We build household appliances for a large brand that sells them under its own name. They now want a window cleaning robot from us: it holds itself on a pane, drives across it, wets the glass and wipes it. Plan on 30,000 a year. They reopen the price every January and expect it to fall, so I want an ex-works cost under €60 without the adapter, and bought parts that we can get from more than one source.

It has to climb straight up wet glass, indoors or outdoors, at 50 mm/s or better. It should wipe to within 10 mm of the frame along the straight sides, and stop by itself at the edge of a frameless pane. It carries 50 ml of water and wets the glass ahead of it whether it drives forwards or backwards. Keep it inside 270 x 270 mm, no more than 80 mm off the glass, and under 1.6 kg dry. The owner changes the cloth without tools.

The brand already has the 24 V, 3 A adapter. Its plug is 5.5 x 2.1 mm with a collar that screws onto an M8 thread. If the mains fails, the robot must stay on the glass for at least ten minutes. It also hangs on their 4 mm safety rope, so take 300 N on the anchor for a fall. People will pull it off the pane while it's still holding on: take 120 N at the grip, shared between its two sides. It will run into window frames all day, with 30 N wherever it touches.

## Design

**1. How hard it must hold on**

At the limit of 1.6 kg plus 50 g of water, the weight is 1.65 x 9.81 = 16 N. I estimate that the cloth is pressed on with 34 N. At a friction of 0.5 it drags with 17 N, so a climb takes 33 N.

Two round turning pads would be the cheapest layout. They lose because the same wet cloth would have to slip to clean and grip to climb. I separate the jobs: two rubber tracks carry the robot, and a square cloth round them wipes.

The space inside the cloth is the suction chamber, under a pan 177 mm square. At 2.8 kPa it pulls 0.177² x 2,800 = 88 N. Pad springs and edge probes take 10 N of that, so the tracks press with 78 N. The climb then needs a track friction of (16.2 + 17) / 78 = 0.43.

**2. Vacuum through a leaking cloth**

A diaphragm pump reaches the pressure but not the flow that leaks under a cloth. I use a centrifugal impeller of 66 mm, directly on a bought 2212 brushless outrunner. At 19,000 rpm its tip runs at 66 m/s, and 2.8 kPa is 0.54 of ρu², which backward-curved blades can give.

The motor needs 13.5 V for this, so a four-cell pack can also drive it. Impeller and motor stack over the intake and end 48 mm off the glass, under a crown at 68.3 mm. The air leaves the fan through two side outlets, and the robot through slits at the cover's ends. It is damp, so both boards are varnished after soldering, with the plugs, the button's switch, the sounder and the pressure sensor's port masked.

**3. Tracks that stay put without power**

The cloth alone holds the weight only at full vacuum and a friction of 0.48. The tracks must therefore lock when the motors are off. A spur gearhead would need a brake; a worm with a lead angle of 4.8° locks itself if the friction of its greased teeth stays above 0.08, which is to be tested under the fan's vibration.

One worm stage of 175 : 1 in module 0.5 would need a wheel of 87.5 mm, on an axle only 16 mm off the glass. I split it: 35 : 1 in the worm, then 5 : 1 in a planetary stage whose ring gear is moulded in the housing.

- Motor: brushed 370, 7.3 mN m at 7,000 rpm.
- Wheel torque: 0.0073 x 175 x 0.35 = 0.45 N m, at 40 rpm.
- Pull: 0.45 / 0.0143 = 31 N a track, against 17 N for the climb.
- Speed: 18 teeth x 5 mm x 40 / 60 = 60 mm/s.

A 683 ball bearing takes the worm's thrust both ways. The planet carrier is oil-filled bronze and turns on a 3 mm steel shaft. The track is a bought T5 belt with aramid cords and a soft back, which saves a tool and has several makers. Both modules are identical and stand half a turn apart.

**4. A cloth that follows the glass**

If the cloth were fixed to the chassis, its thickness would decide how the load splits between cloth and tracks. It sits on a floating frame instead, with 2 mm of travel toward the glass and 1 mm away, pressed by four springs of 1.5 N. A silicone lip closes the gap between frame and pan. Hook tape holds the cloth.

**5. Frames and open edges**

A free roller at each corner reaches out to 122.5 mm from the centre lines. The cloth ends at 117.5 mm, so 5 mm stays unwiped along a frame. Each roller's arm swings 4° and gives 1.8 mm along the diagonal; sealed microswitches report the bump.

A sprung probe inside each roller drops 3 mm past an edge. It has fallen at the latest when the edge is 107.7 mm from the centre line. The cloth's inner edge, where the vacuum would break, is at 90.5 mm. That leaves 17 mm, or 0.28 s at 60 mm/s. The foot is conical, so that it rides back up onto the glass.

**6. Water at every heading**

A pump and nozzle need an inlet that stays under water while the robot turns. I use two ultrasonic mesh discs, front and rear, fed by one wick that runs through the tank's far corners and both tubes. The filler is sealed to shell and tank, so spilt water runs off outside.

**7. Grip and rope**

The cover narrows to a waist of 74 mm for one hand. A ribbed recess on each side lets the fingers hook under the cover's edge.

The rope runs round a 3 mm steel pin, held at both ends over a gap of 5.1 mm, in seats 5.4 mm deep. If they bear evenly, 300 N bends it with 300 x 10.5 / 4 = 788 N mm, which is 297 MPa.

**8. Power and leads**

The fan takes 13.5 V x 3.7 A = 50 W, the track motors about 7 W each, the discs 3 W and the electronics up to 2 W: 69 W of the adapter's 72 W. The pack holds 14.8 Wh. Fan and electronics take 52 W of it, so it nominally gives 17 minutes of vacuum.

Every unit's leads meet at one main board on keyed plugs, with a larger series for supply, battery and fan. Slots on the fan housing hold the leads that cross it. A fork on the chassis keeps the front water tube off a motor's encoder magnet.

**9. Making it**

- Plastic pieces: injection moulded at this volume, with draft. Chassis in PC-ABS; shell, cover and pad frame in ABS; track housings and impeller in PA6-GF30; wheels, gears and corner arms in acetal; tank in PP.
- Worm wheel: moulded in one with the sun gear, then hobbed, since helical teeth would need a cavity that turns.
- Worm: brass, with bore, thread and bearing seat turned in one chucking.
- Carrier: pressed and sintered. Spacer plates: stamped.
- Soft pieces: silicone is moulded; foam, felt, cloth and tape are die cut.
- Bought: motors, belts, bearing, battery, switches, discs, pins and screws.

**10. Assembly and service**

1. Build the track modules and screw them with their foam gaskets to the chassis.
2. Fit the fan, then the corner units and their switches.
3. Fit tank, wick, tubes and atomisers as one set, tested for leaks.
4. Add battery, main board and leads.
5. Build shell, grips, rope pin, cover and socket as the top; plug it in and close it with six screws from the glass side.
6. Push in the filler's collar and plug; fit springs, pad frame and cloth.

For service, pull the plug and collar, peel off the cloth and undo the six screws through holes in the pad frame.

**11. Check against the brief**

What I ask for below on sourcing, turning and power sharing is not yet in the model that follows; all three hold up its release.

- Size: met, 245 x 245 mm over the rollers and 68.3 mm high, within 270 x 270 and 80 mm.
- Mass: to be weighed; the budget is 1,440 g dry.
- Speed: 60 mm/s by calculation. Climbing on wet glass is to be tested, since it needs a friction of 0.43.
- Outdoors: not shown; cold, sun, and rain at the exhaust slits are to be tested.
- Wiping to 10 mm: met, 5 mm.
- Open edge: to be tested; 17 mm to stop in.
- Water: met, the tank holds 57 ml, of which about 53 ml can be filled, up to the collar's inner end. Wick flow at each heading is to be tested.
- Cloth change without tools: met, only hook tape holds it.
- Adapter and plug: the socket takes the 5.5 x 2.1 mm plug and its M8 collar. The power is not shown: 69 W at rated load leaves 3 W for losses in drivers, converter and diode, which are to be worked out, and with the fan at its limit of 5 A, which is 68 W, and both track motors at theirs of 0.6 A the sum would be 68 + 29 + 3 + 2 = 102 W. The main board must therefore serve fan and electronics first, 68 + 2 = 70 W at most, and give discs and tracks only what is left of the 72 W. At the fan's rated 50 W the tracks would get 72 - 50 - 3 - 2 = 17 W less those losses, against 14 W for the rated 31 N a track. At the fan's limit only 2 W would be left, and the robot would stand still on its worms and miss its speed; the fan's draw over a leaking cloth and starting under load are to be tested, and a cloth that leaks so much must be made to seal better.
- Ten minutes without mains: not shown. A new pack gives 17 minutes at rated load, but 14.8 / 70 x 60 = 12.7 at the fan's limit, and age and cold take more. An aged, cold pack is to be measured; if it falls short, the pack must grow.
- Rope, 300 N: the pin holds, with 297 MPa against a tensile strength of about 670 MPa for stainless steel of 210 HV; its ABS seats carry about 9 MPa and need a drop test.
- Grip, 120 N: to be tested. The fingers pull on the cover's edge. The screws carry little, 30 N on each of the cover's four inner screws if they take it all, and 20 N on average on a case screw, but the bending of deck and cover is not worked out.
- Bump, 30 N: the stop post sees 31 N x 2.3 mm / 8.9 mm³ = 8 MPa, and PC-ABS yields at about 50 MPa. Post, arm and pivot are to be tested with repeated bumps, as is the shell's side: the roller stands out 2.5 mm but can give 2.9 mm.
- €60, and less each January: not costed; parts, tools and labour are to be priced before release. Identical track modules, shared corner parts, brushed track motors and standard bought parts serve it.
- More than one source: missed in part. Belt, bearings, pins and motors are common types, but the microswitches, the button's switch, the pressure sensor and the motor driver chips each come from one maker. Each needs a second maker's part, with the boards and the switch seats laid out to take either; which parts, and what room they cost, is to be worked out.

Weak spots: turning on the spot is missed, since it is harder than climbing. The cloth's drag, 17 N at about 0.12 m, takes 15 N from each track, which can grip with 17 N at a friction of 0.43; scrubbing and weight come on top. Heading up, the weight alone makes it 15 + 8 = 23 N on one track, too much at that friction. The robot must therefore turn in wide arcs as it drives down, forwards or backwards, where its weight offsets the cloth's drag; the friction this takes, and the room it costs on a small pane, are to be worked out. The cloth's cut corners leave about 27 mm unwiped on the diagonal of a window's corner. Charging takes 8 W and must come last on the main board, so that it waits while the robot climbs.

design.py (build123d, millimetres) builds the pieces and their assembly, and ends with product, the parts list, where each made piece names the folder of its shop programs. Its other words: bodies: what moves as one, the first standing still; joins: how the copies of a body hold; joints: a tree, each at 0 in the pose drawn; stops: copies that meet at the end of a range; couples: gears, screws, belts and cables; followers: pushed along until they touch; springs: their two ends; cables: drawn only; order: each copy with the way it comes from, and how far; show: about six seconds of the product at work; stands: false if it is held, hung or bolted down; mounted: what a wall, door or bench holds; bends: pressed aside as the other moves; yearly: how many are made in a year; spec: the ratings, loads, sizes and flows of such a product; drives: what moves each axis; tools: tool points with their payload. Part 1 of 3:

FILE: design.py
import functools
import math

from build123d import *

# Square tracked window cleaning robot. Robot frame: X is travel, Y is across, Z is the height over the glass.
ADD, CUT, KEEP = Mode.ADD, Mode.SUBTRACT, Mode.INTERSECT
DRAFT, RIB_DRAFT, SIDE_DRAFT = 1, 0.6, 5

# Screws: thread-forming, 2.9 for the structure and 2.2 for small parts
BOSS_D, PILOT_D, CLEAR_D, HEAD_ROOM = 6.5, 2.3, 3.3, 6.4
SMALL_BOSS_D, SMALL_PILOT_D, SMALL_CLEAR_D = 5, 1.75, 2.6
SCREW_L, SHORT_L, FLANGE_HEAD_D, LUG_T = 9.5, 6.5, 9.5, 2

# Shell
SIDE, CORNER_R, WALL = 240, 15, 2.5
FLOOR_Z, DECK_Z = 13.5, 41
UNDER_FLOOR, UNDER_DECK = FLOOR_Z - WALL, DECK_Z - WALL
PORT_W, PORT_R, SPRAY_PORT_Z, ROPE_FLOOR_Z = 10.8, 1, 21.6, 36.4
ROPE_X, ROPE_PIN_Z, ROPE_PIN_L, PIN_D = -114, 31, 16, 3
ROPE_ROOM_D, ROPE_WALL = 13.4, 1.8  # its round back leads a 4 mm rope round the pin and out again
FILLER_BAY_X, FILLER_BAY_W, FILLER_BAY_Y, FILLER_WALL = (-19, 25), 22, 117.7, 1.9  # the tank's plug lies sunk in the top wall
SOCKET_AT, VENT_AT, VENT_D = (-75.5, -88), (50, -88), 1
SOCKET_FLAT = 3.6  # from the barrel's axis; it keeps the socket from turning with the plug's collar
BLISTER = [(0, 16), (6, 16), (5.9, 23), (5.1, 24.8), (2.2, 32), (0, 32)]
BLISTER_ROOM = [(0, 15), (5, 15), (4.9, 22.8), (3.8, 24.1), (0, 24.1)]
DECK_OPENING = [(57.8, 40), (57.8, 60), (76, 66.5), (93, 66.5), (103, 56)]  # under the cover
CASE_SCREWS, CASE_TOWER_Z = [(72, 108.5), (-72, 108.5), (72, -108.5), (-72, -108.5), (108.5, -46), (-108.5, -46)], 28
WAIST_SCREW, WAIST_POST_Z, TIP_SCREW = (52, 46.5), 49.5, (102, 70)

# Cover: a quarter of its outline at four heights, and the crown that tops it
COVER_WALL = 2.5
CROWN_Z, CROWN_HALF, CROWN_FALL, CROWN_CAMBER = 68.3, 117, (8, 11), (3.5, 70)
KNEE_Z, PEAK_Z = 45.5, 71
COVER_FOOT = [(0, 64.7), (24, 65), (46, 66.2), (62, 68.6), (79, 74.2), (95, 81.2), (106, 85), (115.6, 81.8), (119.2, 71)]
COVER_KNEE = [(0, 62.5), (24, 62.6), (46, 63.2), (62, 65), (79, 70), (95, 77.7), (105.5, 82), (114.4, 79.4), (118, 69)]
COVER_CREASE = [(0, 37.2, 65.6), (24, 39.2, 65), (45, 44.8, 63), (61, 52, 60.5), (78, 62.7, 58), (95, 74.8, 55), (105, 78.9, 52.3), (113.4, 76.5, 49.6), (117.2, 67, 48.4)]
COVER_PEAK = [(0, 9), (22, 11), (41, 17), (56, 26), (71, 42), (85, 57), (94, 62), (100, 60), (103, 54)]
SCOOP = [(0, 73, 3.5), (11, 73, 3.5), (21, 73, 3.5), (28, 73.6, 3.5), (33, 75.4, 3.3), (38, 80, 2.7), (43, 87.5, 1.6), (48, 95, 0.5), (54, 101, 0), (62, 105, 0), (74, 107, 0), (88, 108, 0)]  # y, x of the edge, depth
SCOOP_RAMP = 5
SLIT_Y, SLIT_H, SLIT_RAMP = (10, 51.5), 1.6, 4  # exhaust
SOUND_X, SOUND_PITCH, SOUND_D = 86, (2.1, 2.7), 1.3

# Finger recesses
WAIST_CENTRE, WINDOW_R, WINDOW_CORNER = 184, 145.5, 6
WINDOW = [(36, 36), (48.6, 54.5), (39, 61.8)]
POCKET_Z, LINER_WALL = 45.5, 1.8
POCKET_ROWS, POCKET_LEAN = [(34, 15.7), (66, 38.6)], 1.25  # y and half the floor's width; the ends' run for each mm of rise
GRIP_STEPS, GRIP_R, GRIP_RUNS, GRIP_RISES = 7, 138.5, (2.1, 0.5), (0.6, 1.8)  # the first step and the last: a hollow that ends upright
GRIP_BAY = 26  # half the length over which the wall stands 2 behind the cover's edge, so that the fingers hook under it
LINER_SCREW, LINER_GATE = (37, 53), (34.3, 58)

# Button
BUTTON_X, BUTTON_D, RING_D, DISH_D, RING_Z, COLLAR_Z = 47.5, 18.4, 21.7, 25.6, 65.9, 61
BUTTON_SUNK = 0.8  # under the ring's top, out of the way of a hand that holds the waist
KEY_BOARD_X, KEY_BOARD_W, KEY_BOARD_Z, BOARD_T = (33, 93), 28, 48.1, 1.6
KEY_SCREWS, KEY_PLUG_AT = [(36.5, 10.5), (36.5, -10.5), (66, 0)], (76.5, -8.8)
TACT_H, TACT_PRESS, BUTTON_TRAVEL = 5, 0.3, 1  # long-travel tactile switch 6 x 6 x 5: it rests 0.3 in, clicks at 1, and its rubber stem takes the rest
KEY_TOP = KEY_BOARD_Z + BOARD_T

# Cloth and its floating frame
CLOTH_SIDE, CLOTH_EDGE, CLOTH_T, CLOTH_WINDOW = 235, 178, 6, 181
PAD_SIDE, PAD_WINDOW, PAD_RIM_Z, PAD_TRAVEL = 237.6, 179, 10, (-2, 1)
PAD_POSTS, PAD_CUP_Z, PAD_SPRING_Z = (104, 66), 15, 25
TAPE_T, TAPE_W, TAPE_L, TAPE_AT, CORNER_TAPE_L, CORNER_TAPE_AT = 1, 13, 76, 106, 34, 135
GROOVE_AT, GROOVE_R, GROOVE_W, GROOVE_DEEP = 92.5, 14, 2.3, 1.3
BEAD_W, BEAD_H, LIP_AT, LIP_Z = 1.7, 0.5, 87.6, 0.75
CLAMP_T, CLAMP_LAP, BEAD_SQUEEZE = 1.2, 1.7, 0.25  # the clamp is the groove's outer wall and its lid; the bead fills 86 % of that room

# Chassis: a shallow pan in its middle is the roof of the suction chamber
PAN_SIDE, PAN_R, PAN_Z = 177, 10, 8
INTAKE_RINGS, INTAKE_BAR, INTAKE_SPOKES = [(3, 9), (10.5, 17.5)], 1.5, 6
TAP_AT, TAP_Z, NIPPLE_D, NIPPLE_BORE = (70, -27), 16, 3.2, 1.3
WATER_TUBE, AIR_TUBE, TUBE_BEND, TUBE_HOLE = (7, 5), (4.5, 2.5), 10, 6

# Fan
IMPELLER_D, EYE_D, BLADES, BACKPLATE_Z = 66, 33, 9, 20.5
SHROUD_Z, SHROUD_T = (12.2, 15.2), 1.2
VOLUTE_R, VOLUTE_SHIFT, VOLUTE_START, VOLUTE_ARC, FAN_LID_Z, FAN_SCREW_R = 38.5, 3.5, -30, 150, 24, 44.5
FAN_MOTOR_D, FAN_MOTOR_H, FAN_MOTOR_Z, FAN_STUD_L = 27.9, 25, 48, 14  # outrunner 2212
FAN_MOTOR_HOLES = [(8, 0), (-8, 0), (0, 9.5), (0, -9.5)]
FAN_SHAFT_D, FAN_SHANK_L, BELL_HOLE_R, BELL_HOLE_D = 6, 4.2, 8.7, 4  # the shaft is plain and ground as far as it centres the impeller
BACKPLATE_T, BALANCE_RIM = 1.8, (3, 0.8)
HUB_Z, FAN_LEAD_AT, FAN_CUP_TOP = 18, (8.5, 8.5), FAN_MOTOR_Z + 2.8
CLIP_SLOTS, CLIP_FLOOR_Z = (27, -22, -29), 43

# Track modules, in their frame: x along the track, y up from the axles, z inboard from the track's middle
TRACK_Y, TRACK_D, TRACK_W, TRACK_PITCH, TRACK_TEETH, WHEEL_TEETH = 67, 32, 18, 5, 54, 18
TRACK_TENSION = 0.3  # added between the axles: it takes up their play of 0.2, and stretches the cords by 0.07 %
AXLE_X = (TRACK_TEETH - WHEEL_TEETH) * TRACK_PITCH / 4 + TRACK_TENSION / 2
AXLE_Z, WHEEL_R = TRACK_D / 2, WHEEL_TEETH * TRACK_PITCH / math.tau
RIM_R, WHEEL_HALF, WHEEL_FLANGE_R, WHEEL_FLANGE_T, HUB_HALF = 10.4, 9.2, 15, 1.2, 10.8
WELL_R, WELL_HALF, HOUSING_WALL = 17, 11, 2
PLATE_Z = WELL_HALF + HOUSING_WALL
SKIRT_Y, FLANGE_Y, FLANGE_W, LUG_Y = PAN_Z - WALL - AXLE_Z, PAN_Z + 0.9 - AXLE_Z, 4.5, 1
OUTER_LUGS, INNER_LUGS, TIE_SCREWS = [(72.5, -6), (-72.5, -6)], [(-34, 22), (15, 22)], [(16, 0), (-16, 0)]
MODULE, SUN_TEETH, PLANET_TEETH, WORM_WHEEL_TEETH, SUN_SHIFT = 0.5, 12, 18, 35, 0.15
RING_TEETH, PLANET_R = SUN_TEETH + 2 * PLANET_TEETH, MODULE * (SUN_TEETH + PLANET_TEETH) / 2
PLANET_RATIO = 1 + RING_TEETH / SUN_TEETH
GEARBOX_R, GEAR_ROOM_R, GEAR_W, PLANET_Z, RING_END = 14.5, 12.8, 5, 16, 21
SQUARE, JOURNAL_D, CARRIER_D, SHAFT_BORE, CARRIER_BORE = 6.2, 9, 21, 3.15, 3.1
CARRIER_Z, SPACER_BORE, SPACER_T = (PLATE_Z + 0.25, PLANET_Z - 0.2), 7.3, 0.5
WORM_PITCH_D, WORM_Z, WORM_END, WORM_THREAD, WORM_L, WORM_NECK_D = 6, 25.5, 58.5, (8.5, 18.5), 29, 4.2
BEARING_AT, BEARING_D, BEARING_W, BEARING_LIP_D = 24.5, 7, 3, 5.8  # ball bearing 683, which takes the worm's thrust both ways
CLIP_GROOVE_D, CLIP_GROOVE_W = 1.9, 0.55  # for a DIN 6799 clip
WORM_Y, WORM_LEAD = (MODULE * WORM_WHEEL_TEETH + WORM_PITCH_D) / 2, math.pi * MODULE
WORM_GROOVE, WORM_ROOT_D, WORM_D = 0.42, 4.75, WORM_PITCH_D + 2 * MODULE  # the groove's width at its root; flanks of 20 degrees
WORM_BORE_L, WORM_PHASE = 9, WORM_END - AXLE_X - 5.25 * WORM_LEAD  # a ridge faces the wheel at its top
MOTOR_X, MOTOR_D, MOTOR_L, MOTOR_BOSS_D, MOTOR_SHAFT_D = 61, 24.4, 30.8, 6.4, 2  # motor 370
MOTOR_VENT_AT, MOTOR_VENT = 25, (4, 2.2)  # a peg in one vent keeps the can from turning
GEAR_SCREWS, GEAR_COVER_Z = [(25, WORM_Y), (54, 19.3), (80, -4.3)], 32
GEAR_DOWELS, DOWEL_D = [(33, 18.5), (72, -3.6)], 2

# Corner units. Corner frame: x outward along the diagonal from the roller's axis
ROLLER_AT, ROLLER_D, ROLLER_Z, CORNER_ROOM_R = 113.5, 18, (1, 13), 12
PIVOT_X, PIVOT_TOP, SWING, ARM_HALF, ARM_Z = -33, 22.3, 4, 6.7, (13.8, 15.8)  # the shell's blister, 0.2 over the eye, keeps the arm from tilting
GIVE, SHOULDER_Y, SHOULDER_POST_D = 1.8, 8.2, 3.2  # the arm gives along the diagonal in a window's corner; its spring brings both shoulders back to their posts
EYE_Z, SLEEVE_D, SLEEVE_Z, PROBE_D, PROBE_NECK_D = (11, 14), 8.6, 5, 5.9, 3.8
FOOT_D, FOOT_TIP_R, FOOT_RAMP = 11.6, 3, 35
PROBE_COLLAR_Z, PROBE_TOP, PROBE_TRAVEL = 9.5, 20.4, (-3, 1)
CLIP_Z = ARM_Z[1] - PROBE_TRAVEL[0]
LEVER_AT, LEVER_W, FINGER_W, NOSE_RISE, LEVER_PIN_L = (-14, 18.5), 8.6, 3, 7, 14
STOP_X, STOP_D, TAIL_X, TAIL_Z, TAIL_SPRING_L, SPIGOT_D, SPIGOT_L = -10.5, 4.5, -38.6, 16.5, 9, 3.45, 2
# Sealed microswitch D2HW, from the line of its two posts: it operates 0.8 in, and lets go at 0.55
SWITCH_L, SWITCH_T, SWITCH_BODY, SWITCH_BOOT, SWITCH_FREE, SWITCH_STROKE = 13.3, 5.3, (-4, 3), 4.7, 7.2, 2.1
SWITCH_PX, SWITCH_TAGS, SWITCH_POSTS, SWITCH_POST_D, SWITCH_POST_L = -2.85, 5.08, 8.3, 2.2, 5
BUMP_X, BUMP_SEAT_Z, BUMP_PRESS, DROP_PRESS = -18, 16.5, 0.25, 1.6  # pressed so far at rest; 1.3 at a bump, and 0.1 past an edge
BUMP_Y, DROP_SWITCH_X = ARM_HALF + SWITCH_FREE - BUMP_PRESS, LEVER_AT[0] - 1 - SWITCH_FREE + DROP_PRESS

# Spray, with the atomiser's frame: z along the jet from the mesh disc, x upward
TANK_L, TANK_W, TANK_Y, TANK_MID_Z, TANK_TOP, TANK_WALL = 112, 28.8, 99.4, 26, 36.6, 1.8
TANK_EAR, TANK_OUTLET_Y, FILLER_D, NECK_BORE, NECK_END = (60.5, 109), 91.5, 8, 11, 115.4
COLLAR_D, COLLAR_T, PLUG_D, PLUG_T, SEAL_SQUEEZE = 14, 0.8, 12.4, 1.2, 0.15
TAB_L, TAB_W, TETHER_X, TETHER_W, STUD_D, PINHOLE_D = 12, 8, -15, 3, 2.4, 0.6
WICK_D, WICK_CORNER, WICK_BEND, FEED_D, FEED_BORE = 3, (49, 108), 5, 5.4, 3.4
JET_X, JET_Z, JET_TILT, DISC_D, DISC_T, SEAT_D, SEAT_BORE, SEAT_T = 101, 24.4, 20, 16, 0.6, 18.4, 11, 1.6
SEAT_FREE, FELT_T = SEAT_T + 0.2, 3
HOLDER_D, HOLDER_DEEP, FEED_Z, FEED_END, HOLDER_EAR, HOLDER_EAR_Z = 21, 7.5, -4.2, 18, (90.8, 13.5), 18.5
DUCT, DUCT_W, DUCT_WALL, DUCT_FROM, LEAD_Z = (-3.2, 3.3), 8.4, 1, 4.2, 2.6
FORK_X, FORK_Y = 105.5, TRACK_Y - WORM_Z  # a fork on the chassis keeps the front water tube off the track motor's encoder magnet
FORK_T, FORK_SLOT, FORK_PRONG, FORK_SEAT_Z, FORK_TOP = 1.8, 8, 2, 24, 35

# Electrics
BATTERY, BATTERY_Y, BATTERY_PAD_T = (100, 24, 22), -102.3, 4.5
BOARD_X, BOARD_Y, BOARD_Z, BOARD_TOWER_Z = (22, 93), (-52, 25), 30.5, 21
BOARD_SCREWS, SENSOR_AT, SENSOR_H = [(52, -41), (80, -41), (80, 19), (52, 19)], (47, -25), 9
BOARD_TOP = BOARD_Z + BOARD_T
PLUG_KINDS = {2: ("PH", 4.5, 8), 3.96: ("VH", 8.5, 16.5)}  # by pitch: JST series, depth, and height when mated; VH carries 10 A
POWER_PIN_HOLE, POWER_PIN_OFF = 1.7, 0.55  # the pins of a VH header stand off its middle
PLUGS = {  # pitch, pins, x, y, turn
    "supply": (3.96, 2, 88, -46.6, 0), "battery": (3.96, 3, 66, -46.6, 0), "fan": (3.96, 3, 27.3, 5.7, 90),
    "motor 1": (2, 6, 66.5, 21, 0), "motor 2": (2, 6, 26, -27, 90), "key": (2, 6, 89, -24.5, 90),
    "corner 1": (2, 3, 89, 12, 90), "corner 2": (2, 3, 37, 21, 0), "corner 3": (2, 3, 26, -5.3, 90), "corner 4": (2, 3, 89, -37, 90),
    "atomiser 1": (2, 2, 89, -13, 90), "atomiser 2": (2, 2, 26, -13.5, 90)}

STAND = Pos(0, 0, ROLLER_AT + ROLLER_D / 2) * Rot(90, 0, 0)  # upright on the pane
HALF_TURNS = [Rot(0, 0, a) for a in (0, 180)]
QUARTER_TURNS = [Rot(0, 0, a) for a in (0, 90, 180, 270)]
MODULES = [turn * Pos(0, TRACK_Y, AXLE_Z) * Rot(90, 0, 0) for turn in HALF_TURNS]
CORNERS = [turn * Rot(0, 0, 45) * Pos(ROLLER_AT * math.sqrt(2), 0, 0) for turn in QUARTER_TURNS]
JET = Pos(JET_X, 0, JET_Z) * Rot(0, 90 + JET_TILT, 0) * Rot(0, 0, 180)
DRIVE_AXLE, IDLER_AXLE = Pos(AXLE_X, 0, 0), Pos(-AXLE_X, 0, 0)
MOTOR = Pos(MOTOR_X, WORM_Y, WORM_Z) * Rot(0, -90, 0)
WORM = Pos(WORM_END, WORM_Y, WORM_Z) * Rot(0, -90, 0)
PLANETS = [DRIVE_AXLE * Rot(0, 0, a) * Pos(PLANET_R, 0, PLANET_Z) for a in (0, 120, 240)]
FAN_MOTOR = Pos(0, 0, FAN_MOTOR_Z) * Rot(180, 0, 0)
DROP_SWITCH = Pos(DROP_SWITCH_X, 0, LEVER_AT[1] + NOSE_RISE) * Rot(0, 0, -90)
BUMP_SWITCHES = [Pos(BUMP_X + SWITCH_PX, side * BUMP_Y, BUMP_SEAT_Z + SWITCH_T / 2) * turn for side, turn in ((1, Rot(0, 0, 180)), (-1, Rot(0, 180, 0)))]
LEVER = Pos(LEVER_AT[0], 0, LEVER_AT[1]) * Rot(90, 0, 0)
UPSIDE_DOWN = Rot(180, 0, 0)


def level(z):
    return Plane.XY.offset(z)


def polar(r, degrees, centre=(0, 0)):
    return centre[0] + r * math.cos(math.radians(degrees)), centre[1] + r * math.sin(math.radians(degrees))


def four(x, y):
    return [(x, y), (-x, y), (-x, -y), (x, -y)]


def within(limits, by):
    return limits[0] + by, limits[1] - by


def both_ways(row):
    return [(-p[0], *p[1:]) for p in row[:0:-1]] + list(row)


def at(place, x=0, y=0, z=0):
    return tuple((place * Pos(x, y, z)).position)


def pegs(places, d, z0, z1, mode=ADD, draft=DRAFT, frame=Pos()):
    """Round features that are d across at z0 and narrow toward z1."""
    r, h = d / 2, abs(z1 - z0)
    plane = Plane((0, 0, z0), z_dir=(0, 0, z1 - z0))
    peg = Solid.make_cone(r, r - h * math.tan(math.radians(draft)), h, plane) if draft else Solid.make_cylinder(r, h, plane)
    add([frame * Pos(x, y) * peg for x, y in places], mode=mode)


def holes(places, d, z0, z1, frame=Pos()):
    pegs(places, d, z0, z1, CUT, 0, frame)


def pilots(places, d, mouth, floor):
    """Cored holes for thread-forming screws; they are d across at half the screw's grip."""
    pegs(places, d + 0.08, mouth, floor, CUT, RIB_DRAFT)


def slab(xs, ys, z0, z1, mode=ADD, draft=DRAFT, r=0):
    """A rectangular feature that has these limits at z0 and narrows toward z1."""
    with BuildSketch(level(z0)) as outline:
        with Locations((sum(xs) / 2, sum(ys) / 2)):
            size = abs(xs[1] - xs[0]), abs(ys[1] - ys[0])
            RectangleRounded(*size, r) if r else Rectangle(*size)
    return extrude(outline.sketch, z1 - z0, taper=draft, mode=mode)


def square(side, r, z0, z1, mode=ADD, draft=DRAFT):
    return slab((-side / 2, side / 2), (-side / 2, side / 2), z0, z1, mode, draft, r)


def turned(*profile):
    """A solid of revolution about z, from its (radius, z) corners."""
    return Solid.revolve(Face(Wire.make_polygon([(r, 0, z) for r, z in profile])), 360, Axis.Z)


ORIGIN = [(0, 0)]
ALONG_X, ALONG_Y = Rot(0, 90, 0), Rot(-90, 0, 0)
FAN_SCREWS = [polar(FAN_SCREW_R, a) for a in (0, 90, 180, 270)]
LUG_SCREWS = [at(m, x, 0, z)[:2] for m in MODULES for x, z in OUTER_LUGS + INNER_LUGS]
TANK_SCREWS = four(*TANK_EAR)[:2]


# ---------------------------------------------------------------- cover, liners and button

def crown(x, y):
    t = (x / CROWN_HALF) ** 2
    return CROWN_Z - CROWN_FALL[0] * t - CROWN_FALL[1] * t * t - CROWN_CAMBER[0] * (y / CROWN_CAMBER[1]) ** 2 * (1 - t * t)


def hourglass(row, wall, drop):
    """The cover's outline through a quarter row of points, set in by wall and lowered by drop."""
    ways = [(1, 0), *((b[0] - a[0], b[1] - a[1]) for a, b in zip(row, row[2:])), (0, -1)]
    quarter = [(x + wall * v / math.hypot(u, v), y - wall * u / math.hypot(u, v), z - drop) for (x, y, z), (u, v) in zip(row, ways)]
    foot, run = both_ways(COVER_FOOT), [0]
    for a, b in zip(foot, foot[1:]):
        run.append(run[-1] + math.dist(a, b))
    upper = Edge.make_spline([Vector(p) for p in both_ways(quarter)], [Vector(0, 1), Vector(0, -1)], parameters=run, scale=False)
    lower = upper.rotate(Axis.Z, 180)
    return Wire([upper, Edge.make_line(upper @ 1, lower @ 0), lower, Edge.make_line(lower @ 1, upper @ 0)])


def crown_section(y, edge, depth, wall):
    """Along the cover at y: end panel, scoop ramp, crown, ramp, panel."""
    end, edge = SIDE / 2 + 5, edge - wall / 3
    foot = edge + SCOOP_RAMP
    point = lambda x, sunk=0: Vector(x, y, crown(x, y) - sunk - 1.05 * wall)
    flip = lambda row: [Vector(-p.X, p.Y, p.Z) for p in row[::-1]]
    ramp = [point(edge), point(edge + SCOOP_RAMP / 2, 0.7 * depth), point(foot, depth)]
    panel = [point(foot + (end - foot) * k / 4, depth * (1 - k / 4) ** 2) for k in range(5)]
    rows = [flip(panel), flip(ramp), [point(edge * k / 4) for k in range(-4, 5)], ramp, panel]
    skirt = [panel[-1], Vector(end, y, DECK_Z - 6), Vector(-end, y, DECK_Z - 6), rows[0][0]]
    return Wire([*(Edge.make_spline(r, parameters=list(range(len(r)))) for r in rows), *(Edge.make_line(a, b) for a, b in zip(skirt, skirt[1:]))])


@functools.cache
def cover_body(wall=0):
    """The cover as a solid; with wall, the room inside it."""
    flat = lambda row, z: [(x, y, z) for x, y in row]
    flanks = Solid.make_loft([hourglass(flat(COVER_FOOT, DECK_Z), wall, wall / 4), hourglass(flat(COVER_KNEE, KNEE_Z), wall, wall / 2),
                              hourglass(COVER_CREASE, wall, 0.7 * wall), hourglass(flat(COVER_PEAK, PEAK_Z), wall, wall)], ruled=True)
    return (flanks & Solid.make_loft([crown_section(*row, wall) for row in both_ways(SCOOP)])).solid()


def finger_window(grow=0, lean=RIB_DRAFT):
    with BuildPart() as prism:
        with BuildSketch(level(DECK_Z - 1)) as outline:
            Polygon(*WINDOW, *[(-x, y) for x, y in WINDOW[::-1]], align=None)
            if grow:
                offset(amount=grow, kind=Kind.INTERSECTION)
            with Locations((0, WAIST_CENTRE)):
                Circle(WINDOW_R + grow, mode=KEEP)
            fillet(outline.vertices(), WINDOW_CORNER + grow)
        extrude(amount=PEAK_Z - DECK_Z)
        draft(prism.faces().sort_by(Axis.Z)[1:-1], level(DECK_Z - 1), lean)
    return prism.part


def finger_trough(wall=0):
    """The floor and the two leaning ends of a finger recess."""
    rise = PEAK_Z - POCKET_Z
    with BuildPart() as trough:
        for y, half in POCKET_ROWS:
            with BuildSketch(Plane.XZ.offset(-y)) as section:
                low, high = half + 0.6 * wall, half + POCKET_LEAN * rise + 1.85 * wall
                Polygon((-low, POCKET_Z - wall), (low, POCKET_Z - wall), (high, PEAK_Z), (-high, PEAK_Z), align=None)
                fillet(section.vertices().group_by(Axis.Y)[0], 9 + wall)
        loft(ruled=True)
    return trough.part


def exhaust_slits():
    near, far = SLIT_Y
    with BuildPart() as slits:
        with BuildSketch(Plane.YZ.offset(SIDE / 2 - 5)):
            Polygon((near - SLIT_RAMP, DECK_Z - SLIT_H), (far + SLIT_RAMP, DECK_Z - SLIT_H), (far - SLIT_RAMP, DECK_Z + SLIT_H), (near + SLIT_RAMP, DECK_Z + SLIT_H), align=None)
        extrude(amount=5, dir=(1, 0, 0))
        mirror(about=Plane.XZ)
        mirror(about=Plane.YZ)
    return slits.part


def make_cover():
    with BuildPart() as rope_guard:  # shuts the rope's pocket off from the inside
        pegs([(ROPE_X, 0)], ROPE_ROOM_D + 2 * ROPE_WALL - 0.2, CROWN_Z - 10, DECK_Z + 0.1, draft=RIB_DRAFT)
        pegs([(ROPE_X, 0)], ROPE_ROOM_D, DECK_Z, CROWN_Z - 10, CUT, RIB_DRAFT)
    with BuildPart() as bosses:
        add(rope_guard.part)
        pegs(four(*WAIST_SCREW), BOSS_D + 0.5, CROWN_Z, WAIST_POST_Z, draft=RIB_DRAFT)
        pegs(four(*TIP_SCREW), BOSS_D + 0.4, CROWN_Z - 10, DECK_Z, draft=RIB_DRAFT)
        pegs(KEY_SCREWS, SMALL_BOSS_D + 0.4, CROWN_Z, KEY_TOP, draft=RIB_DRAFT)
        pegs([(ROPE_X, 0)], BOSS_D + 0.4, CROWN_Z - 10, DECK_Z + 0.5, draft=RIB_DRAFT)
        pegs([(BUTTON_X, 0)], DISH_D + 1, CROWN_Z, COLLAR_Z)
        add(cover_body(COVER_WALL / 2), mode=KEEP)
    with BuildPart() as cover:
        add(cover_body())
        add(cover_body(COVER_WALL), mode=CUT)
        add(bosses.part)
        add([turn * finger_window(0.2) for turn in HALF_TURNS], mode=CUT)
        add(exhaust_slits(), mode=CUT)
        pilots(four(*WAIST_SCREW), PILOT_D, WAIST_POST_Z, WAIST_POST_Z + 8.3)
        pilots(four(*TIP_SCREW), PILOT_D, DECK_Z, DECK_Z + 11)
        for place in KEY_SCREWS:
            pilots([place], SMALL_PILOT_D, KEY_TOP, crown(*place) - COVER_WALL - 0.7)
        holes([(ROPE_X, 0)], PIN_D + 0.15, DECK_Z, ROPE_PIN_Z + ROPE_PIN_L + 0.4)
        pegs([(BUTTON_X, 0)], RING_D + 0.4, COLLAR_Z - 1, PEAK_Z, CUT, RIB_DRAFT)
        slope = math.degrees(math.atan(crown(BUTTON_X - 0.5, 0) - crown(BUTTON_X + 0.5, 0)))
        add(Pos(BUTTON_X, 0, crown(BUTTON_X, 0)) * Rot(0, slope, 0) * turned((0, -1.3), (RING_D / 2 - 0.6, -1.3), (DISH_D / 2 + 2.6, 1.3), (0, 1.3)), mode=CUT)
        sound = [(SOUND_X + column * SOUND_PITCH[0], (k - (count - 1) / 2) * SOUND_PITCH[1]) for column, count in ((-1, 4), (0, 3), (1, 4)) for k in range(count)]
        holes(sound, SOUND_D, KEY_TOP, CROWN_Z)
    return cover.part


def grip_steps():
    """The radius and the height at which each step of the grip starts."""
    size = lambda ends, k: ends[0] + (ends[1] - ends[0]) * k / (GRIP_STEPS - 1)
    corners = [(GRIP_R, POCKET_Z)]
    for k in range(GRIP_STEPS):
        corners.append((corners[-1][0] + size(GRIP_RUNS, k), corners[-1][1] + size(GRIP_RISES, k)))
    return corners


def grip_bay(grow=0):
    with BuildPart() as bay:
        slab((-GRIP_BAY - grow, GRIP_BAY + grow), (POCKET_ROWS[0][0] - 4, WINDOW[1][1] - 6), PEAK_Z, DECK_Z, draft=RIB_DRAFT)
    return bay.part


def finger_pocket():
    """The room for the fingers, with steps for a grip on its inner side."""
    steps = grip_steps()
    stairs = [corner for (r0, _), (r1, z1) in zip(steps, steps[1:]) for corner in ((r0 + 0.04, z1), (r1, z1))]
    ribs = turned((0, DECK_Z), (GRIP_R - 0.1, DECK_Z), *stairs, (steps[-1][0] + 0.4, PEAK_Z), (0, PEAK_Z))
    with BuildPart() as pocket:
        add(finger_window(-1.1))
        add(grip_bay())
        add(finger_trough(), mode=KEEP)
        add(Pos(0, WAIST_CENTRE) * ribs, mode=KEEP)
    return pocket.part


def make_finger_liner():
    steps, screws = grip_steps(), four(*LINER_SCREW)[:2]
    (low_r, low_z), (mid_r, mid_z), (top_r, top_z) = steps[0], steps[4], steps[-1]
    back = turned((0, DECK_Z), (low_r - 4, DECK_Z), (mid_r + 1.1, mid_z - 1.1), (top_r + LINER_WALL - 0.2, top_z - 1), (top_r + LINER_WALL + 0.2, PEAK_Z), (0, PEAK_Z))
    with BuildPart() as rim:  # fills the window, flush with the cover
        add(finger_window())
        add(cover_body(COVER_WALL), mode=CUT)
        split(bisect_by=level(POCKET_Z - LINER_WALL))
    with BuildPart() as room:  # the window, and the bay under the cover's edge
        add(grip_bay(LINER_WALL))
        add(cover_body(COVER_WALL + 0.2), mode=KEEP)
        add(finger_window())
    with BuildPart() as liner:
        add(finger_trough(LINER_WALL))
        add(Pos(0, WAIST_CENTRE) * back, mode=KEEP)
        pegs(screws, SMALL_BOSS_D + 0.3, POCKET_Z + 8, DECK_Z, draft=RIB_DRAFT)
        add(room.part, mode=KEEP)
        add(rim.part)
        slab((-2.5, 2.5), (LINER_GATE[0], LINER_GATE[0] + 1.2), LINER_GATE[1], LINER_GATE[1] - 4)  # a flat for the gate
        add(finger_pocket(), mode=CUT)
        add(cover_body(), mode=KEEP)
        pilots(screws, SMALL_PILOT_D, DECK_Z, DECK_Z + 7.8)
    return liner.part


def make_button_ring():
    r, bore, step = RING_D / 2, BUTTON_D / 2 + 0.2, COLLAR_Z - 1.3
    with BuildPart() as ring:
        add(turned((bore, RING_Z - 0.3), (bore + 0.3, RING_Z), (r - 0.5, RING_Z), (r - 0.06, RING_Z - 0.45), (r, COLLAR_Z), (r + 1.2, COLLAR_Z),
                   (r + 1.35, KEY_TOP), (r - 0.05, KEY_TOP), (r - 0.2, step), (bore + 0.08, step)))
    return ring.part


def make_button():
    r, top, step, foot = BUTTON_D / 2, RING_Z - BUTTON_SUNK, COLLAR_Z - 1.3, KEY_TOP + BUTTON_TRAVEL
    with BuildPart() as button:
        add(turned((0, top), (r - 0.5, top), (r - 0.07, top - 0.4), (r, step), (r + 1.1, step), (r + 1.2, foot), (r - 0.1, foot), (r - 0.2, step - 1.3), (r - 1.3, step - 1.3), (r - 1.4, top - 1.6), (0, top - 1.6)))
        pegs(ORIGIN, 2.8, top - 1, KEY_TOP + TACT_H - TACT_PRESS)  # bears on the switch
    return button.part


# ---------------------------------------------------------------- shell, chassis and pad

def spray_ports():
    with BuildPart() as ports:
        slab((SIDE / 2 - WALL - 2, SIDE / 2 + 2), (-PORT_W / 2 - 0.2, PORT_W / 2 + 0.2), FLOOR_Z, SPRAY_PORT_Z, draft=3)
        fillet(ports.edges().group_by(Axis.Z)[-1].filter_by(Axis.X), PORT_R)
        mirror(about=Plane.YZ)
    return ports.part


def rope_pocket():
    with BuildPart() as pocket:
        slab((-SIDE / 2 - 2, ROPE_X), (-PORT_W / 2, PORT_W / 2), DECK_Z, ROPE_FLOOR_Z)
        fillet(pocket.edges().group_by(Axis.Z)[0].filter_by(Axis.X), PORT_R)
        pegs([(ROPE_X, 0)], ROPE_ROOM_D + 0.15, DECK_Z, ROPE_FLOOR_Z)
    return pocket.part


def filler_bay():
    """The recess for the tank's plug, with the holes for its collar and for its tether's stud."""
    with BuildPart() as bay:
        with BuildSketch(Plane.XZ.offset(-SIDE / 2)) as outline:
            with Locations((sum(FILLER_BAY_X) / 2, TANK_MID_Z)):
                RectangleRounded(FILLER_BAY_X[1] - FILLER_BAY_X[0], FILLER_BAY_W, 2)
        extrude(amount=SIDE / 2 - FILLER_BAY_Y, taper=SIDE_DRAFT)
        for x, d in ((0, NECK_BORE), (TETHER_X, STUD_D)):
            pegs([(x, -TANK_MID_Z)], d, FILLER_BAY_Y - FILLER_WALL - 0.3, FILLER_BAY_Y, draft=0, frame=ALONG_Y)
    return bay.part


def switch_keepers():
    """Ribs under the deck that keep a corner's three switches on their seats."""
    with BuildPart() as keepers:
        for switch, gap in ((DROP_SWITCH, 0.5), *((s, 0.3) for s in BUMP_SWITCHES)):
            x, y, z = at(switch)
            slab((x - 2, x + 3), (y - 0.75, y + 0.75), UNDER_DECK, z + SWITCH_T / 2 + gap, draft=RIB_DRAFT)
    return keepers.part


def make_shell():
    rollers = four(ROLLER_AT, ROLLER_AT)
    with BuildPart() as shell:
        square(SIDE, CORNER_R, FLOOR_Z, DECK_Z)
        fillet(shell.edges().group_by(Axis.Z)[-1], 0.6)
        holes(rollers, 2 * CORNER_ROOM_R, FLOOR_Z, BLISTER[0][1])
        with Locations(*rollers):
            add(turned(*BLISTER))
        square(SIDE - 2 * WALL, CORNER_R - WALL, FLOOR_Z, UNDER_DECK, CUT)
        with Locations(*rollers):
            add(turned(*BLISTER_ROOM), mode=CUT)
        add(spray_ports(), mode=CUT)
        with BuildSketch(level(UNDER_DECK)) as opening:
            right = [(x, -y) for x, y in DECK_OPENING] + DECK_OPENING[::-1]
            Polygon(*right, *[(-x, -y) for x, y in right], align=None)
            fillet(opening.vertices(), 2)
        extrude(amount=WALL, mode=CUT)
        # Rope anchor: a pocket in the top edge with a steel pin across it
        reach = ROPE_ROOM_D / 2 + ROPE_WALL
        slab((-SIDE / 2 + WALL - 1, ROPE_X + reach), (-reach, reach), UNDER_DECK, ROPE_FLOOR_Z - ROPE_WALL, r=1)
        pegs([(ROPE_X, 0)], BOSS_D + 0.5, ROPE_FLOOR_Z - ROPE_WALL, ROPE_PIN_Z - 1.5)
        add(rope_pocket(), mode=CUT)
        holes([(ROPE_X, 0)], PIN_D + 0.05, ROPE_PIN_Z, DECK_Z)
        keepers = switch_keepers()
        add([corner * rib for corner in CORNERS for rib in keepers.solids()])
        # Bosses and screw holes
        pegs(CASE_SCREWS, BOSS_D + 0.4, UNDER_DECK, CASE_TOWER_Z)
        pilots(CASE_SCREWS, PILOT_D, CASE_TOWER_Z, UNDER_DECK + 0.5)
        pegs(four(*WAIST_SCREW), HEAD_ROOM + 3.6, DECK_Z, WAIST_POST_Z)
        pegs(four(*WAIST_SCREW), HEAD_ROOM, UNDER_DECK, WAIST_POST_Z - LUG_T, CUT)
        holes(four(*WAIST_SCREW) + four(*TIP_SCREW), CLEAR_D, UNDER_DECK, WAIST_POST_Z)
        holes(four(*LINER_SCREW), SMALL_CLEAR_D, UNDER_DECK, DECK_Z)
        with BuildSketch(Pos(*SOCKET_AT, UNDER_DECK)):  # M8 barrel of the DC socket
            Circle(4.1)
            with Locations((0, -SOCKET_FLAT - 0.1)):
                Rectangle(10, 10, align=(Align.CENTER, Align.MAX), mode=CUT)
        extrude(amount=WALL, mode=CUT)
        holes([VENT_AT], VENT_D, UNDER_DECK, DECK_Z)
        slab(within(FILLER_BAY_X, -1.6), (FILLER_BAY_Y - FILLER_WALL - 0.2, SIDE / 2 - 1.2), UNDER_DECK, FLOOR_Z)  # the wall behind the filler's recess
        add(filler_bay(), mode=CUT)
    return shell.part


def well_outline(grow):
    """Where a track module passes through the pan, in the module's x and z."""
    reach = AXLE_X + math.sqrt((WELL_R + HOUSING_WALL) ** 2 - (AXLE_Z - PAN_Z) ** 2) + 0.1
    gears = math.sqrt(GEARBOX_R ** 2 - (AXLE_Z - PAN_Z) ** 2) + 0.1
    with BuildSketch(mode=Mode.PRIVATE) as outline:
        Rectangle(2 * (reach + grow), 2 * (PLATE_Z + grow))
        with Locations((AXLE_X, -GEAR_COVER_Z / 2)):
            Rectangle(2 * (gears + grow), GEAR_COVER_Z + 2 * grow)
    return outline.sketch


def post_bosses(switch, foot):
    pegs([at(switch, side * SWITCH_POSTS / 2)[:2] for side in (1, -1)], 2 * SWITCH_POST_D + 0.2, foot, at(switch)[2] - SWITCH_T / 2)


def post_holes(switches, floor):
    """Square holes, 0.2 under a switch's round posts: their four flats crush, and the corners take what they lose."""
    for switch in switches:
        seat = Plane(Vector(at(switch)) - Vector(0, 0, SWITCH_T / 2), x_dir=Plane(switch).x_dir, z_dir=(0, 0, -1))
        with BuildSketch(seat) as mouths:
            with GridLocations(SWITCH_POSTS, 0, 2, 1):
                Rectangle(SWITCH_POST_D - 0.15, SWITCH_POST_D - 0.15)
        extrude(mouths.sketch, seat.origin.Z - floor, taper=RIB_DRAFT, mode=CUT)


def corner_mounts():
    """What the chassis has for one corner unit."""
    turn, post = math.radians(SWING), SHOULDER_POST_D / 2
    stop_y = (ARM_HALF + STOP_D / 2 + (STOP_X - PIVOT_X) * math.sin(turn)) / math.cos(turn)
    back, half = TAIL_X - TAIL_SPRING_L, CENTRING_SPRING[0] / 2 + 0.25
    with BuildPart() as cradle:  # holds the spring's far end, which its ramp squeezes in as the arm comes down
        slab((back - 2.9, back + 3), (-half - 1.5, half + 1.5), PAN_Z, PIVOT_TOP + 0.7, draft=RIB_DRAFT)
        for z, x, y in ((PIVOT_TOP + 1, back - 2.1, half + 0.2), (TAIL_Z + half, back - 0.03, half + 0.03), (PAN_Z, back + 0.1, half - 0.1)):
            with BuildSketch(level(z)):
                Polygon((x, -y), (back + 4, -y), (back + 4, y), (x, y), align=None)
        loft(ruled=True, mode=CUT)
        slab((back - 1, back + 3), (-0.8, 0.8), PAN_Z, TAIL_Z - half, draft=RIB_DRAFT)
    with BuildPart() as mounts:
        pegs([(PIVOT_X, 0)], BOSS_D + 3.5, FLOOR_Z, ARM_Z[0] - 0.05)
        pegs([(PIVOT_X, 0)], BOSS_D + 0.1, FLOOR_Z, PIVOT_TOP, draft=RIB_DRAFT)
        pegs([(STOP_X, stop_y), (STOP_X, -stop_y)], STOP_D, FLOOR_Z, FLOOR_Z + 3, draft=0)
        with Locations((PIVOT_X + post, SHOULDER_Y), (PIVOT_X + post, -SHOULDER_Y)):
            add(turned((0, FLOOR_Z), (post, FLOOR_Z), (post, ARM_Z[1]), (post - 0.9, ARM_Z[1] + 1.6), (0, ARM_Z[1] + 1.6)))
        for switch in BUMP_SWITCHES:
            post_bosses(switch, FLOOR_Z)
        add(cradle.part)
    return mounts.part


def volute(k):
    """The centre of one of the fan's two spiral walls."""
    return polar(VOLUTE_SHIFT, VOLUTE_START + 180 * (k + 1))


def make_chassis():
    pad_posts, lip = four(*PAD_POSTS), SIDE / 2 - WALL - 0.2
    with BuildPart() as chassis:
        square(SIDE - 1, CORNER_R - 0.5, UNDER_FLOOR, FLOOR_Z, draft=0)
        holes(four(ROLLER_AT, ROLLER_AT), 2 * CORNER_ROOM_R, UNDER_FLOOR, FLOOR_Z)
        square(PAN_SIDE, PAN_R, UNDER_FLOOR, PAN_Z - WALL, draft=3)
        chamfer(chassis.edges().group_by(Axis.Z)[0], 1)  # leads the gasket's lip on
        square(PAN_SIDE - 4.6, PAN_R - 2.3, FLOOR_Z, PAN_Z, CUT, 3)
        for side in (1, -1):
            for way_out in (1, -1):  # lips that centre the shell, clear of the filler's wall and the spray ports
                slab((way_out * 28, way_out * 86), (side * lip, side * (lip - 1.5)), FLOOR_Z, FLOOR_Z + 2)
                slab((side * lip, side * (lip - 1.5)), (way_out * 9, way_out * 86), FLOOR_Z, FLOOR_Z + 2)
            slab((side * 22, side * 86), (-0.9, 0.9), PAN_Z - WALL, 3)  # ribs on the glass side, against the vacuum
            slab((-0.9, 0.9), (side * 22, side * 50), PAN_Z - WALL, 3)
            for x in (36, 62):
                slab((side * x - 0.9, side * x + 0.9), (-31, 31), PAN_Z - WALL, 3)
            for x in {x for x, y in BOARD_SCREWS}:
                slab((side * x - 0.9, side * x + 0.9), (-side * 41, side * 19), PAN_Z, FLOOR_Z)
        mounts = corner_mounts()
        add([corner * mounts for corner in CORNERS])
        pilots([at(corner, PIVOT_X)[:2] for corner in CORNERS], PILOT_D, PIVOT_TOP, UNDER_FLOOR + 1.1)
        post_holes([corner * s for corner in CORNERS for s in BUMP_SWITCHES], UNDER_FLOOR)
        # Spring towers of the pad frame, and the towers of the case screws
        pegs(pad_posts, 18.8, FLOOR_Z, PAD_SPRING_Z + 2)
        pegs(pad_posts, 14.8, UNDER_FLOOR, PAD_SPRING_Z, CUT)
        pegs(pad_posts, BOSS_D + 0.3, PAD_SPRING_Z, UNDER_FLOOR, draft=RIB_DRAFT)
        pilots(pad_posts, PILOT_D, UNDER_FLOOR, PAD_SPRING_Z + 0.5)
        pegs(CASE_SCREWS, HEAD_ROOM + 4, FLOOR_Z, CASE_TOWER_Z)
        pegs(CASE_SCREWS, HEAD_ROOM + 0.3, UNDER_FLOOR, CASE_TOWER_Z - LUG_T, CUT)
        holes(CASE_SCREWS, CLEAR_D, UNDER_FLOOR, CASE_TOWER_Z)
        # Track wells
        extrude([turn * Pos(0, TRACK_Y, PAN_Z) * well_outline(0.3).face() for turn in HALF_TURNS], WALL, dir=(0, 0, -1), mode=CUT)
        for side in (1, -1):  # room under the tail of each track motor
            slab((side * (PAN_SIDE / 2 - 4), side * (MOTOR_X + MOTOR_L + 3)), [side * (TRACK_Y - WORM_Z + y) for y in (-15, 15.5)], FLOOR_Z, FLOOR_Z - 0.7, CUT)
        # Fan pocket and intake
        for k in (0, 1):
            with BuildSketch(level(PAN_Z)):
                with Locations(Pos(*volute(k)) * Rot(0, 0, VOLUTE_START + 180 * k)):
                    SlotArc(Edge.make_circle(VOLUTE_R + 1.1, start_angle=0, end_angle=VOLUTE_ARC), 2.2)
            extrude(amount=FAN_LID_Z - PAN_Z, taper=RIB_DRAFT)
        pegs(ORIGIN, EYE_D + 7.4, PAN_Z, PAN_Z + 2.4)
        holes(ORIGIN, EYE_D + 4, PAN_Z, PAN_Z + 2.4)
        with BuildSketch(level(PAN_Z)):
            for inner, outer in INTAKE_RINGS[::-1]:
                Circle(outer)
                Circle(inner, mode=CUT)
            with PolarLocations(EYE_D / 2, INTAKE_SPOKES):
                Rectangle(EYE_D, INTAKE_BAR, mode=CUT)
        extrude(amount=-WALL, mode=CUT)
        pegs([TAP_AT], NIPPLE_D + 0.2, PAN_Z, TAP_Z, draft=RIB_DRAFT)  # pressure tap
        pegs([TAP_AT], NIPPLE_BORE + 0.1, PAN_Z - WALL, TAP_Z, CUT, RIB_DRAFT)
        # Fork of the front water tube
        slot, rib = (FORK_X - FORK_SLOT / 2, FORK_X + FORK_SLOT / 2), (FORK_Y - FORK_T / 2, FORK_Y + FORK_T / 2)
        slab(within(slot, -FORK_PRONG), rib, FLOOR_Z, FORK_TOP, draft=RIB_DRAFT)
        slab(slot, within(rib, -1), FORK_TOP, FORK_SEAT_Z, CUT, RIB_DRAFT)
        # Battery pocket
        slab((-BATTERY[0] / 2 - 2, BATTERY[0] / 2 + 2), (BATTERY_Y - BATTERY[1] / 2 - 2, BATTERY_Y + BATTERY[1] / 2 + 2), FLOOR_Z, FLOOR_Z + 6, r=2)
        slab((-BATTERY[0] / 2 - 0.5, BATTERY[0] / 2 + 0.5), (BATTERY_Y - BATTERY[1] / 2 - 0.5, BATTERY_Y + BATTERY[1] / 2 + 0.5), FLOOR_Z + 6, FLOOR_Z, CUT, r=0.8)
        # Bosses: blind, so that the chamber stays tight
        pegs(BOARD_SCREWS, 9.6, PAN_Z, BOARD_TOWER_Z)
        pegs(BOARD_SCREWS, 5.4, PAN_Z - WALL, BOARD_TOWER_Z - WALL, CUT)
        for places, foot, top in ((LUG_SCREWS, PAN_Z, AXLE_Z + LUG_Y), (FAN_SCREWS, PAN_Z, FAN_LID_Z), (BOARD_SCREWS, BOARD_TOWER_Z, BOARD_Z), (TANK_SCREWS, FLOOR_Z, TANK_MID_Z - LUG_T)):
            pegs(places, BOSS_D + 0.3, foot, top, draft=RIB_DRAFT)
            pilots(places, PILOT_D, top, foot - 0.5)
        pegs(four(*HOLDER_EAR), SMALL_BOSS_D + 0.2, FLOOR_Z, HOLDER_EAR_Z)
        pilots(four(*HOLDER_EAR), SMALL_PILOT_D, HOLDER_EAR_Z, FLOOR_Z - 0.5)
    return chassis.part


TAPES = [turn * Pos(0, TAPE_AT, CLOTH_T) for turn in QUARTER_TURNS]
CORNER_TAPES = [turn * Rot(0, 0, 45) * Pos(0, CORNER_TAPE_AT, CLOTH_T) for turn in QUARTER_TURNS]


def beside_bead(out, z0, z1, mode=ADD):
    """All within a line that runs this far outside the gasket's bead."""
    square(2 * (GROOVE_AT + out), GROOVE_R + out, z0, z1, mode)


def make_pad_frame():
    posts, top = four(*PAD_POSTS), CLOTH_T + WALL
    with BuildPart() as frame:
        square(PAD_SIDE, CORNER_R - 1, CLOTH_T, PAD_RIM_Z)
        square(PAD_SIDE - 3.8, CORNER_R - 3, PAD_RIM_Z, top, CUT)
        beside_bead(GROOVE_W / 2 + CLAMP_T + 0.1, top, top - GROOVE_DEEP, CUT)
        beside_bead(-GROOVE_W / 2, top - GROOVE_DEEP, top)
        square(PAD_WINDOW, PAN_R + 1, CLOTH_T, top, CUT, 0)
        pegs(four(ROLLER_AT, ROLLER_AT), 2 * CORNER_ROOM_R + 0.8, PAD_RIM_Z, CLOTH_T, CUT)
        pegs(posts, 13.7, top, PAD_CUP_Z)
        pegs(posts, FLANGE_HEAD_D + 1.2, CLOTH_T, UNDER_FLOOR - PAD_TRAVEL[0], CUT)
        holes(posts, BOSS_D + 1.1, CLOTH_T, PAD_CUP_Z)
        holes(CASE_SCREWS, HEAD_ROOM + 0.6, CLOTH_T, top)  # the case opens with only the cloth off
        for places, length in ((TAPES, TAPE_L), (CORNER_TAPES, CORNER_TAPE_L)):  # beds of the hook tape
            with BuildSketch(*places):
                RectangleRounded(length + 0.6, TAPE_W + 0.6, 2.3)
            extrude(amount=TAPE_T, mode=CUT)
    return frame.part


def hook_tape(length):
    with BuildPart() as tape:
        with BuildSketch():
            RectangleRounded(length, TAPE_W, 2)
        extrude(amount=TAPE_T)
    return tape.part


def make_hook_tape():
    return hook_tape(TAPE_L)


def make_corner_hook_tape():
    return hook_tape(CORNER_TAPE_L)


def make_cloth():
    # Microfibre on a loop backing; its overlocked hem is not drawn
    with BuildPart() as cloth:
        with BuildSketch() as outline:
            Rectangle(CLOTH_SIDE, CLOTH_SIDE)
            Rectangle(*[(CLOTH_SIDE + CLOTH_EDGE) / math.sqrt(2)] * 2, rotation=45, mode=KEEP)
            fillet(outline.vertices(), 6)
            RectangleRounded(CLOTH_WINDOW, CLOTH_WINDOW, PAN_R + 2, mode=CUT)
        extrude(amount=CLOTH_T)
    return cloth.part


def make_chamber_gasket():
    """A bead in the pad frame's groove, and a greased lip that slides on the pan's wall; the frame's edge backs it against the vacuum."""
    # Drawn as moulded: once fitted, the lip lies folded into the gap between pan and frame
    half, face, tip = BEAD_W / 2, CLOTH_T + WALL, LIP_AT - GROOVE_AT
    with BuildPart() as gasket:
        with BuildSketch(mode=Mode.PRIVATE) as path:
            RectangleRounded(2 * GROOVE_AT, 2 * GROOVE_AT, GROOVE_R)
        with BuildSketch(Plane.XZ):
            with Locations((GROOVE_AT, face)):
                Polygon((half, -GROOVE_DEEP), (half, BEAD_H), (-half, BEAD_H + 0.1), (tip, LIP_Z + 0.6), (tip, LIP_Z), (-half, 0.05), (-half, -GROOVE_DEEP), align=None)
        sweep(path=path.wire())
    return gasket.part


def make_gasket_clamp():
    """A quarter of the ring that is welded into the groove over the gasket's bead."""
    floor, lid = CLOTH_T + WALL - GROOVE_DEEP, CLOTH_T + WALL + BEAD_H - BEAD_SQUEEZE
    top, wall = lid + CLAMP_T - 0.1, GROOVE_W / 2
    with BuildPart() as clamp:
        beside_bead(wall + CLAMP_T + 0.05, top, floor)
        beside_bead(wall, floor, lid, CUT)
        beside_bead(wall - CLAMP_LAP, lid, top, CUT)
        slab((0.2, SIDE), (0.2, SIDE), top, floor, KEEP)
    return clamp.part


# ---------------------------------------------------------------- fan

def shroud_top(r):
    return SHROUD_Z[0] + (SHROUD_Z[1] - SHROUD_Z[0]) * (r - EYE_D / 2) / (IMPELLER_D / 2 - EYE_D / 2)

def make_impeller():
    """Backward-curved blades under a backplate; it turns counter-clockwise about Z."""
    # Its bore is reamed. With the shroud welded on, it is balanced on the motor to G6.3 by notches in its rim, which are not drawn
    tip, eye, top = IMPELLER_D / 2, EYE_D / 2, BACKPLATE_Z + BACKPLATE_T
    with BuildPart() as impeller:
        with BuildSketch(level(BACKPLATE_Z)):
            with PolarLocations(0, BLADES):
                SlotArc(Edge.make_three_point_arc(polar(eye - 2, 0), polar(eye + 7, -34), polar(tip - 1, -62)), 1.5)
        extrude(amount=SHROUD_Z[0] - BACKPLATE_Z, taper=RIB_DRAFT)
        add(turned((eye - 4, PAN_Z), (tip + 1, PAN_Z), (tip + 1, shroud_top(tip + 1)), (eye, SHROUD_Z[0]), (eye - 4, SHROUD_Z[0] + 3)), mode=CUT)
        pegs(ORIGIN, IMPELLER_D, BACKPLATE_Z, top + BALANCE_RIM[1], draft=0)
        pegs(ORIGIN, IMPELLER_D - 2 * BALANCE_RIM[0], top + BALANCE_RIM[1], top, CUT, SIDE_DRAFT)
        pegs([polar(BELL_HOLE_R, a) for a in (0, 120, 240)], BELL_HOLE_D - 0.3, top, top + 3.1)  # drive pegs: they also hold the rotor while the nut is tightened
        pegs(ORIGIN, 12, BACKPLATE_Z, FAN_MOTOR_Z - FAN_MOTOR_H, draft=0)
        pegs(ORIGIN, 12, BACKPLATE_Z, HUB_Z, draft=0)
        holes(ORIGIN, FAN_SHAFT_D, HUB_Z, FAN_MOTOR_Z)
    return impeller.part


def make_impeller_shroud():
    tip, eye, neck = IMPELLER_D / 2, EYE_D / 2, PAN_Z + 1
    with BuildPart() as shroud:
        add(turned((eye, SHROUD_Z[0]), (eye - 0.05, neck), (eye + SHROUD_T, neck), (eye + SHROUD_T + 0.05, shroud_top(eye + SHROUD_T) - SHROUD_T),
                   (tip + SHROUD_T, shroud_top(tip + SHROUD_T) - SHROUD_T), (tip + SHROUD_T, SHROUD_Z[1] + 0.8), (tip + 0.1, SHROUD_Z[1] + 0.8), (tip + 0.05, shroud_top(tip + 0.05))))  # the rim centres the blades
    return shroud.part


def make_fan_housing():
    with BuildPart() as housing:
        with BuildSketch(level(FAN_LID_Z)):
            with Locations(volute(0), volute(1)):
                Circle(VOLUTE_R + 2.2)
            with PolarLocations(FAN_SCREW_R - 5, 4):
                SlotCenterToCenter(10, BOSS_D + 1.5)
        extrude(amount=LUG_T)
        pegs(ORIGIN, FAN_MOTOR_D + 9, FAN_LID_Z + LUG_T, FAN_CUP_TOP)
        slab((-1, 1), (min(CLIP_SLOTS) - 3, max(CLIP_SLOTS) + 3), FAN_LID_Z + LUG_T, FAN_CUP_TOP, draft=RIB_DRAFT)  # holds the leads that cross the fan
        for y in CLIP_SLOTS:
            slab((-2, 2), (y - 0.65, y + 0.65), FAN_CUP_TOP, CLIP_FLOOR_Z, CUT, RIB_DRAFT)
        pegs(ORIGIN, FAN_MOTOR_D + 4.6, FAN_LID_Z, FAN_MOTOR_Z, CUT)
        holes(FAN_SCREWS + FAN_MOTOR_HOLES, CLEAR_D, FAN_LID_Z, FAN_CUP_TOP)
        holes(ORIGIN, 6.5, FAN_MOTOR_Z, FAN_CUP_TOP)  # the shaft's end
        holes(four(*FAN_LEAD_AT), 5.5, FAN_MOTOR_Z, FAN_CUP_TOP)  # the leads, and cooling air
    return housing.part


# ---------------------------------------------------------------- track module

def involute(teeth, tip, root, shift=0, thin=0.07, turn=0):
    """The face of a 20 degree spur gear, thinned by the backlash, with a tooth at the angle turn."""
    pitch, angle = MODULE * teeth / 2, math.radians(20)
    base, inv = pitch * math.cos(angle), lambda a: math.tan(a) - a
    half = lambda r: math.degrees((MODULE * (math.pi / 2 + 2 * shift * math.tan(angle)) - thin) / (2 * pitch) + inv(angle) - inv(math.acos(min(base / r, 1))))
    low, edges = max(root, base), []
    radii = low, (low + tip) / 2, tip
    for k in range(teeth):
        mid, step = turn + 360 * k / teeth, 360 / teeth
        flank = lambda side: [polar(r, mid + side * half(r)) for r in radii]
        edges += [Edge.make_three_point_arc(*flank(-1)), Edge.make_line(flank(-1)[-1], flank(1)[-1]), Edge.make_three_point_arc(*flank(1)[::-1])]
        ends = flank(1)[0], polar(low, mid + step - half(low))
        edges.append(Edge.make_three_point_arc(ends[0], polar(root, mid + step / 2), ends[1]) if low > root else Edge.make_line(*ends))
    return Face(Wire(edges))


def gear(teeth, z0, z1, shift=0, turn=0):
    r = MODULE * (teeth / 2 + shift)
    extrude(Pos(0, 0, z0) * involute(teeth, r + MODULE, r - 1.25 * MODULE, shift, turn=turn), z1 - z0, dir=(0, 0, 1))


def track_well(side, grow=0):
    """The room that the track runs in, from the middle toward one side."""
    with BuildPart() as well:
        with BuildSketch():
            SlotCenterToCenter(2 * AXLE_X, 2 * (WELL_R + grow))
        extrude(amount=side * WELL_HALF, taper=RIB_DRAFT)
    return well.part


def hood(side, widest):
    """Half of the housing round the track, with its flange and the shoe behind the lower run; it narrows both ways from z = widest."""
    reach = AXLE_X + WELL_R + HOUSING_WALL + FLANGE_W - 1
    with BuildPart() as half:
        with BuildSketch(level(widest), mode=Mode.PRIVATE) as outline:
            SlotCenterToCenter(2 * AXLE_X, 2 * (WELL_R + HOUSING_WALL))
            with Locations((0, SKIRT_Y)):
                Rectangle(SIDE, 20, align=(Align.CENTER, Align.MAX), mode=CUT)
        for end, flange_end in ((0, 0), (side * PLATE_Z, side * (PLATE_Z + FLANGE_W))):
            if end != widest:
                extrude(outline.sketch, end - widest, taper=RIB_DRAFT)
                slab((-reach, reach), (FLANGE_Y, FLANGE_Y + LUG_T + 0.2), widest, flange_end, draft=RIB_DRAFT)
        add(track_well(side), mode=CUT)
        shoe = (-27, 27), (-WHEEL_R + 2, SKIRT_Y + 0.4)
        slab(*shoe, side * WELL_HALF, 0, draft=RIB_DRAFT)
        slab(*shoe, side * WELL_HALF, side * PLATE_Z, draft=RIB_DRAFT)
    return half.part


def make_outer_housing():
    axles = [(AXLE_X, 0), (-AXLE_X, 0)]
    with BuildPart() as housing:
        add(hood(-1, 0))
        pegs(axles, 7, -PLATE_Z + 0.5, -PLATE_Z - 3)
        holes(axles, PIN_D + 0.05, -WELL_HALF, -PLATE_Z - 1.5)
        pegs(TIE_SCREWS, HEAD_ROOM + 4, -WELL_HALF, 0)
        pegs(TIE_SCREWS, HEAD_ROOM + 0.2, -PLATE_Z, -3, CUT)
        holes(TIE_SCREWS, BOSS_D + 0.1, 0, -1)  # takes the pilot of the inner housing
        holes(TIE_SCREWS, CLEAR_D, 0, -PLATE_Z)
        for x, z in OUTER_LUGS:
            slab((math.copysign(AXLE_X + WELL_R + 0.5, x), x + math.copysign(4.5, x)), (LUG_Y, LUG_Y + LUG_T + 0.3), 0, z - 4.5, draft=RIB_DRAFT)
        holes([(x, -z) for x, z in OUTER_LUGS], CLEAR_D, 0, LUG_Y + 4, ALONG_Y)
    return housing.part


MOTOR_BED = WORM_Y - MOTOR_D / 2 - 0.05, WORM_Y + MOTOR_D / 2 + 0.05
MOTOR_BOX = (MOTOR_X - 2, MOTOR_X + MOTOR_L + 2), within(MOTOR_BED, -1.85)
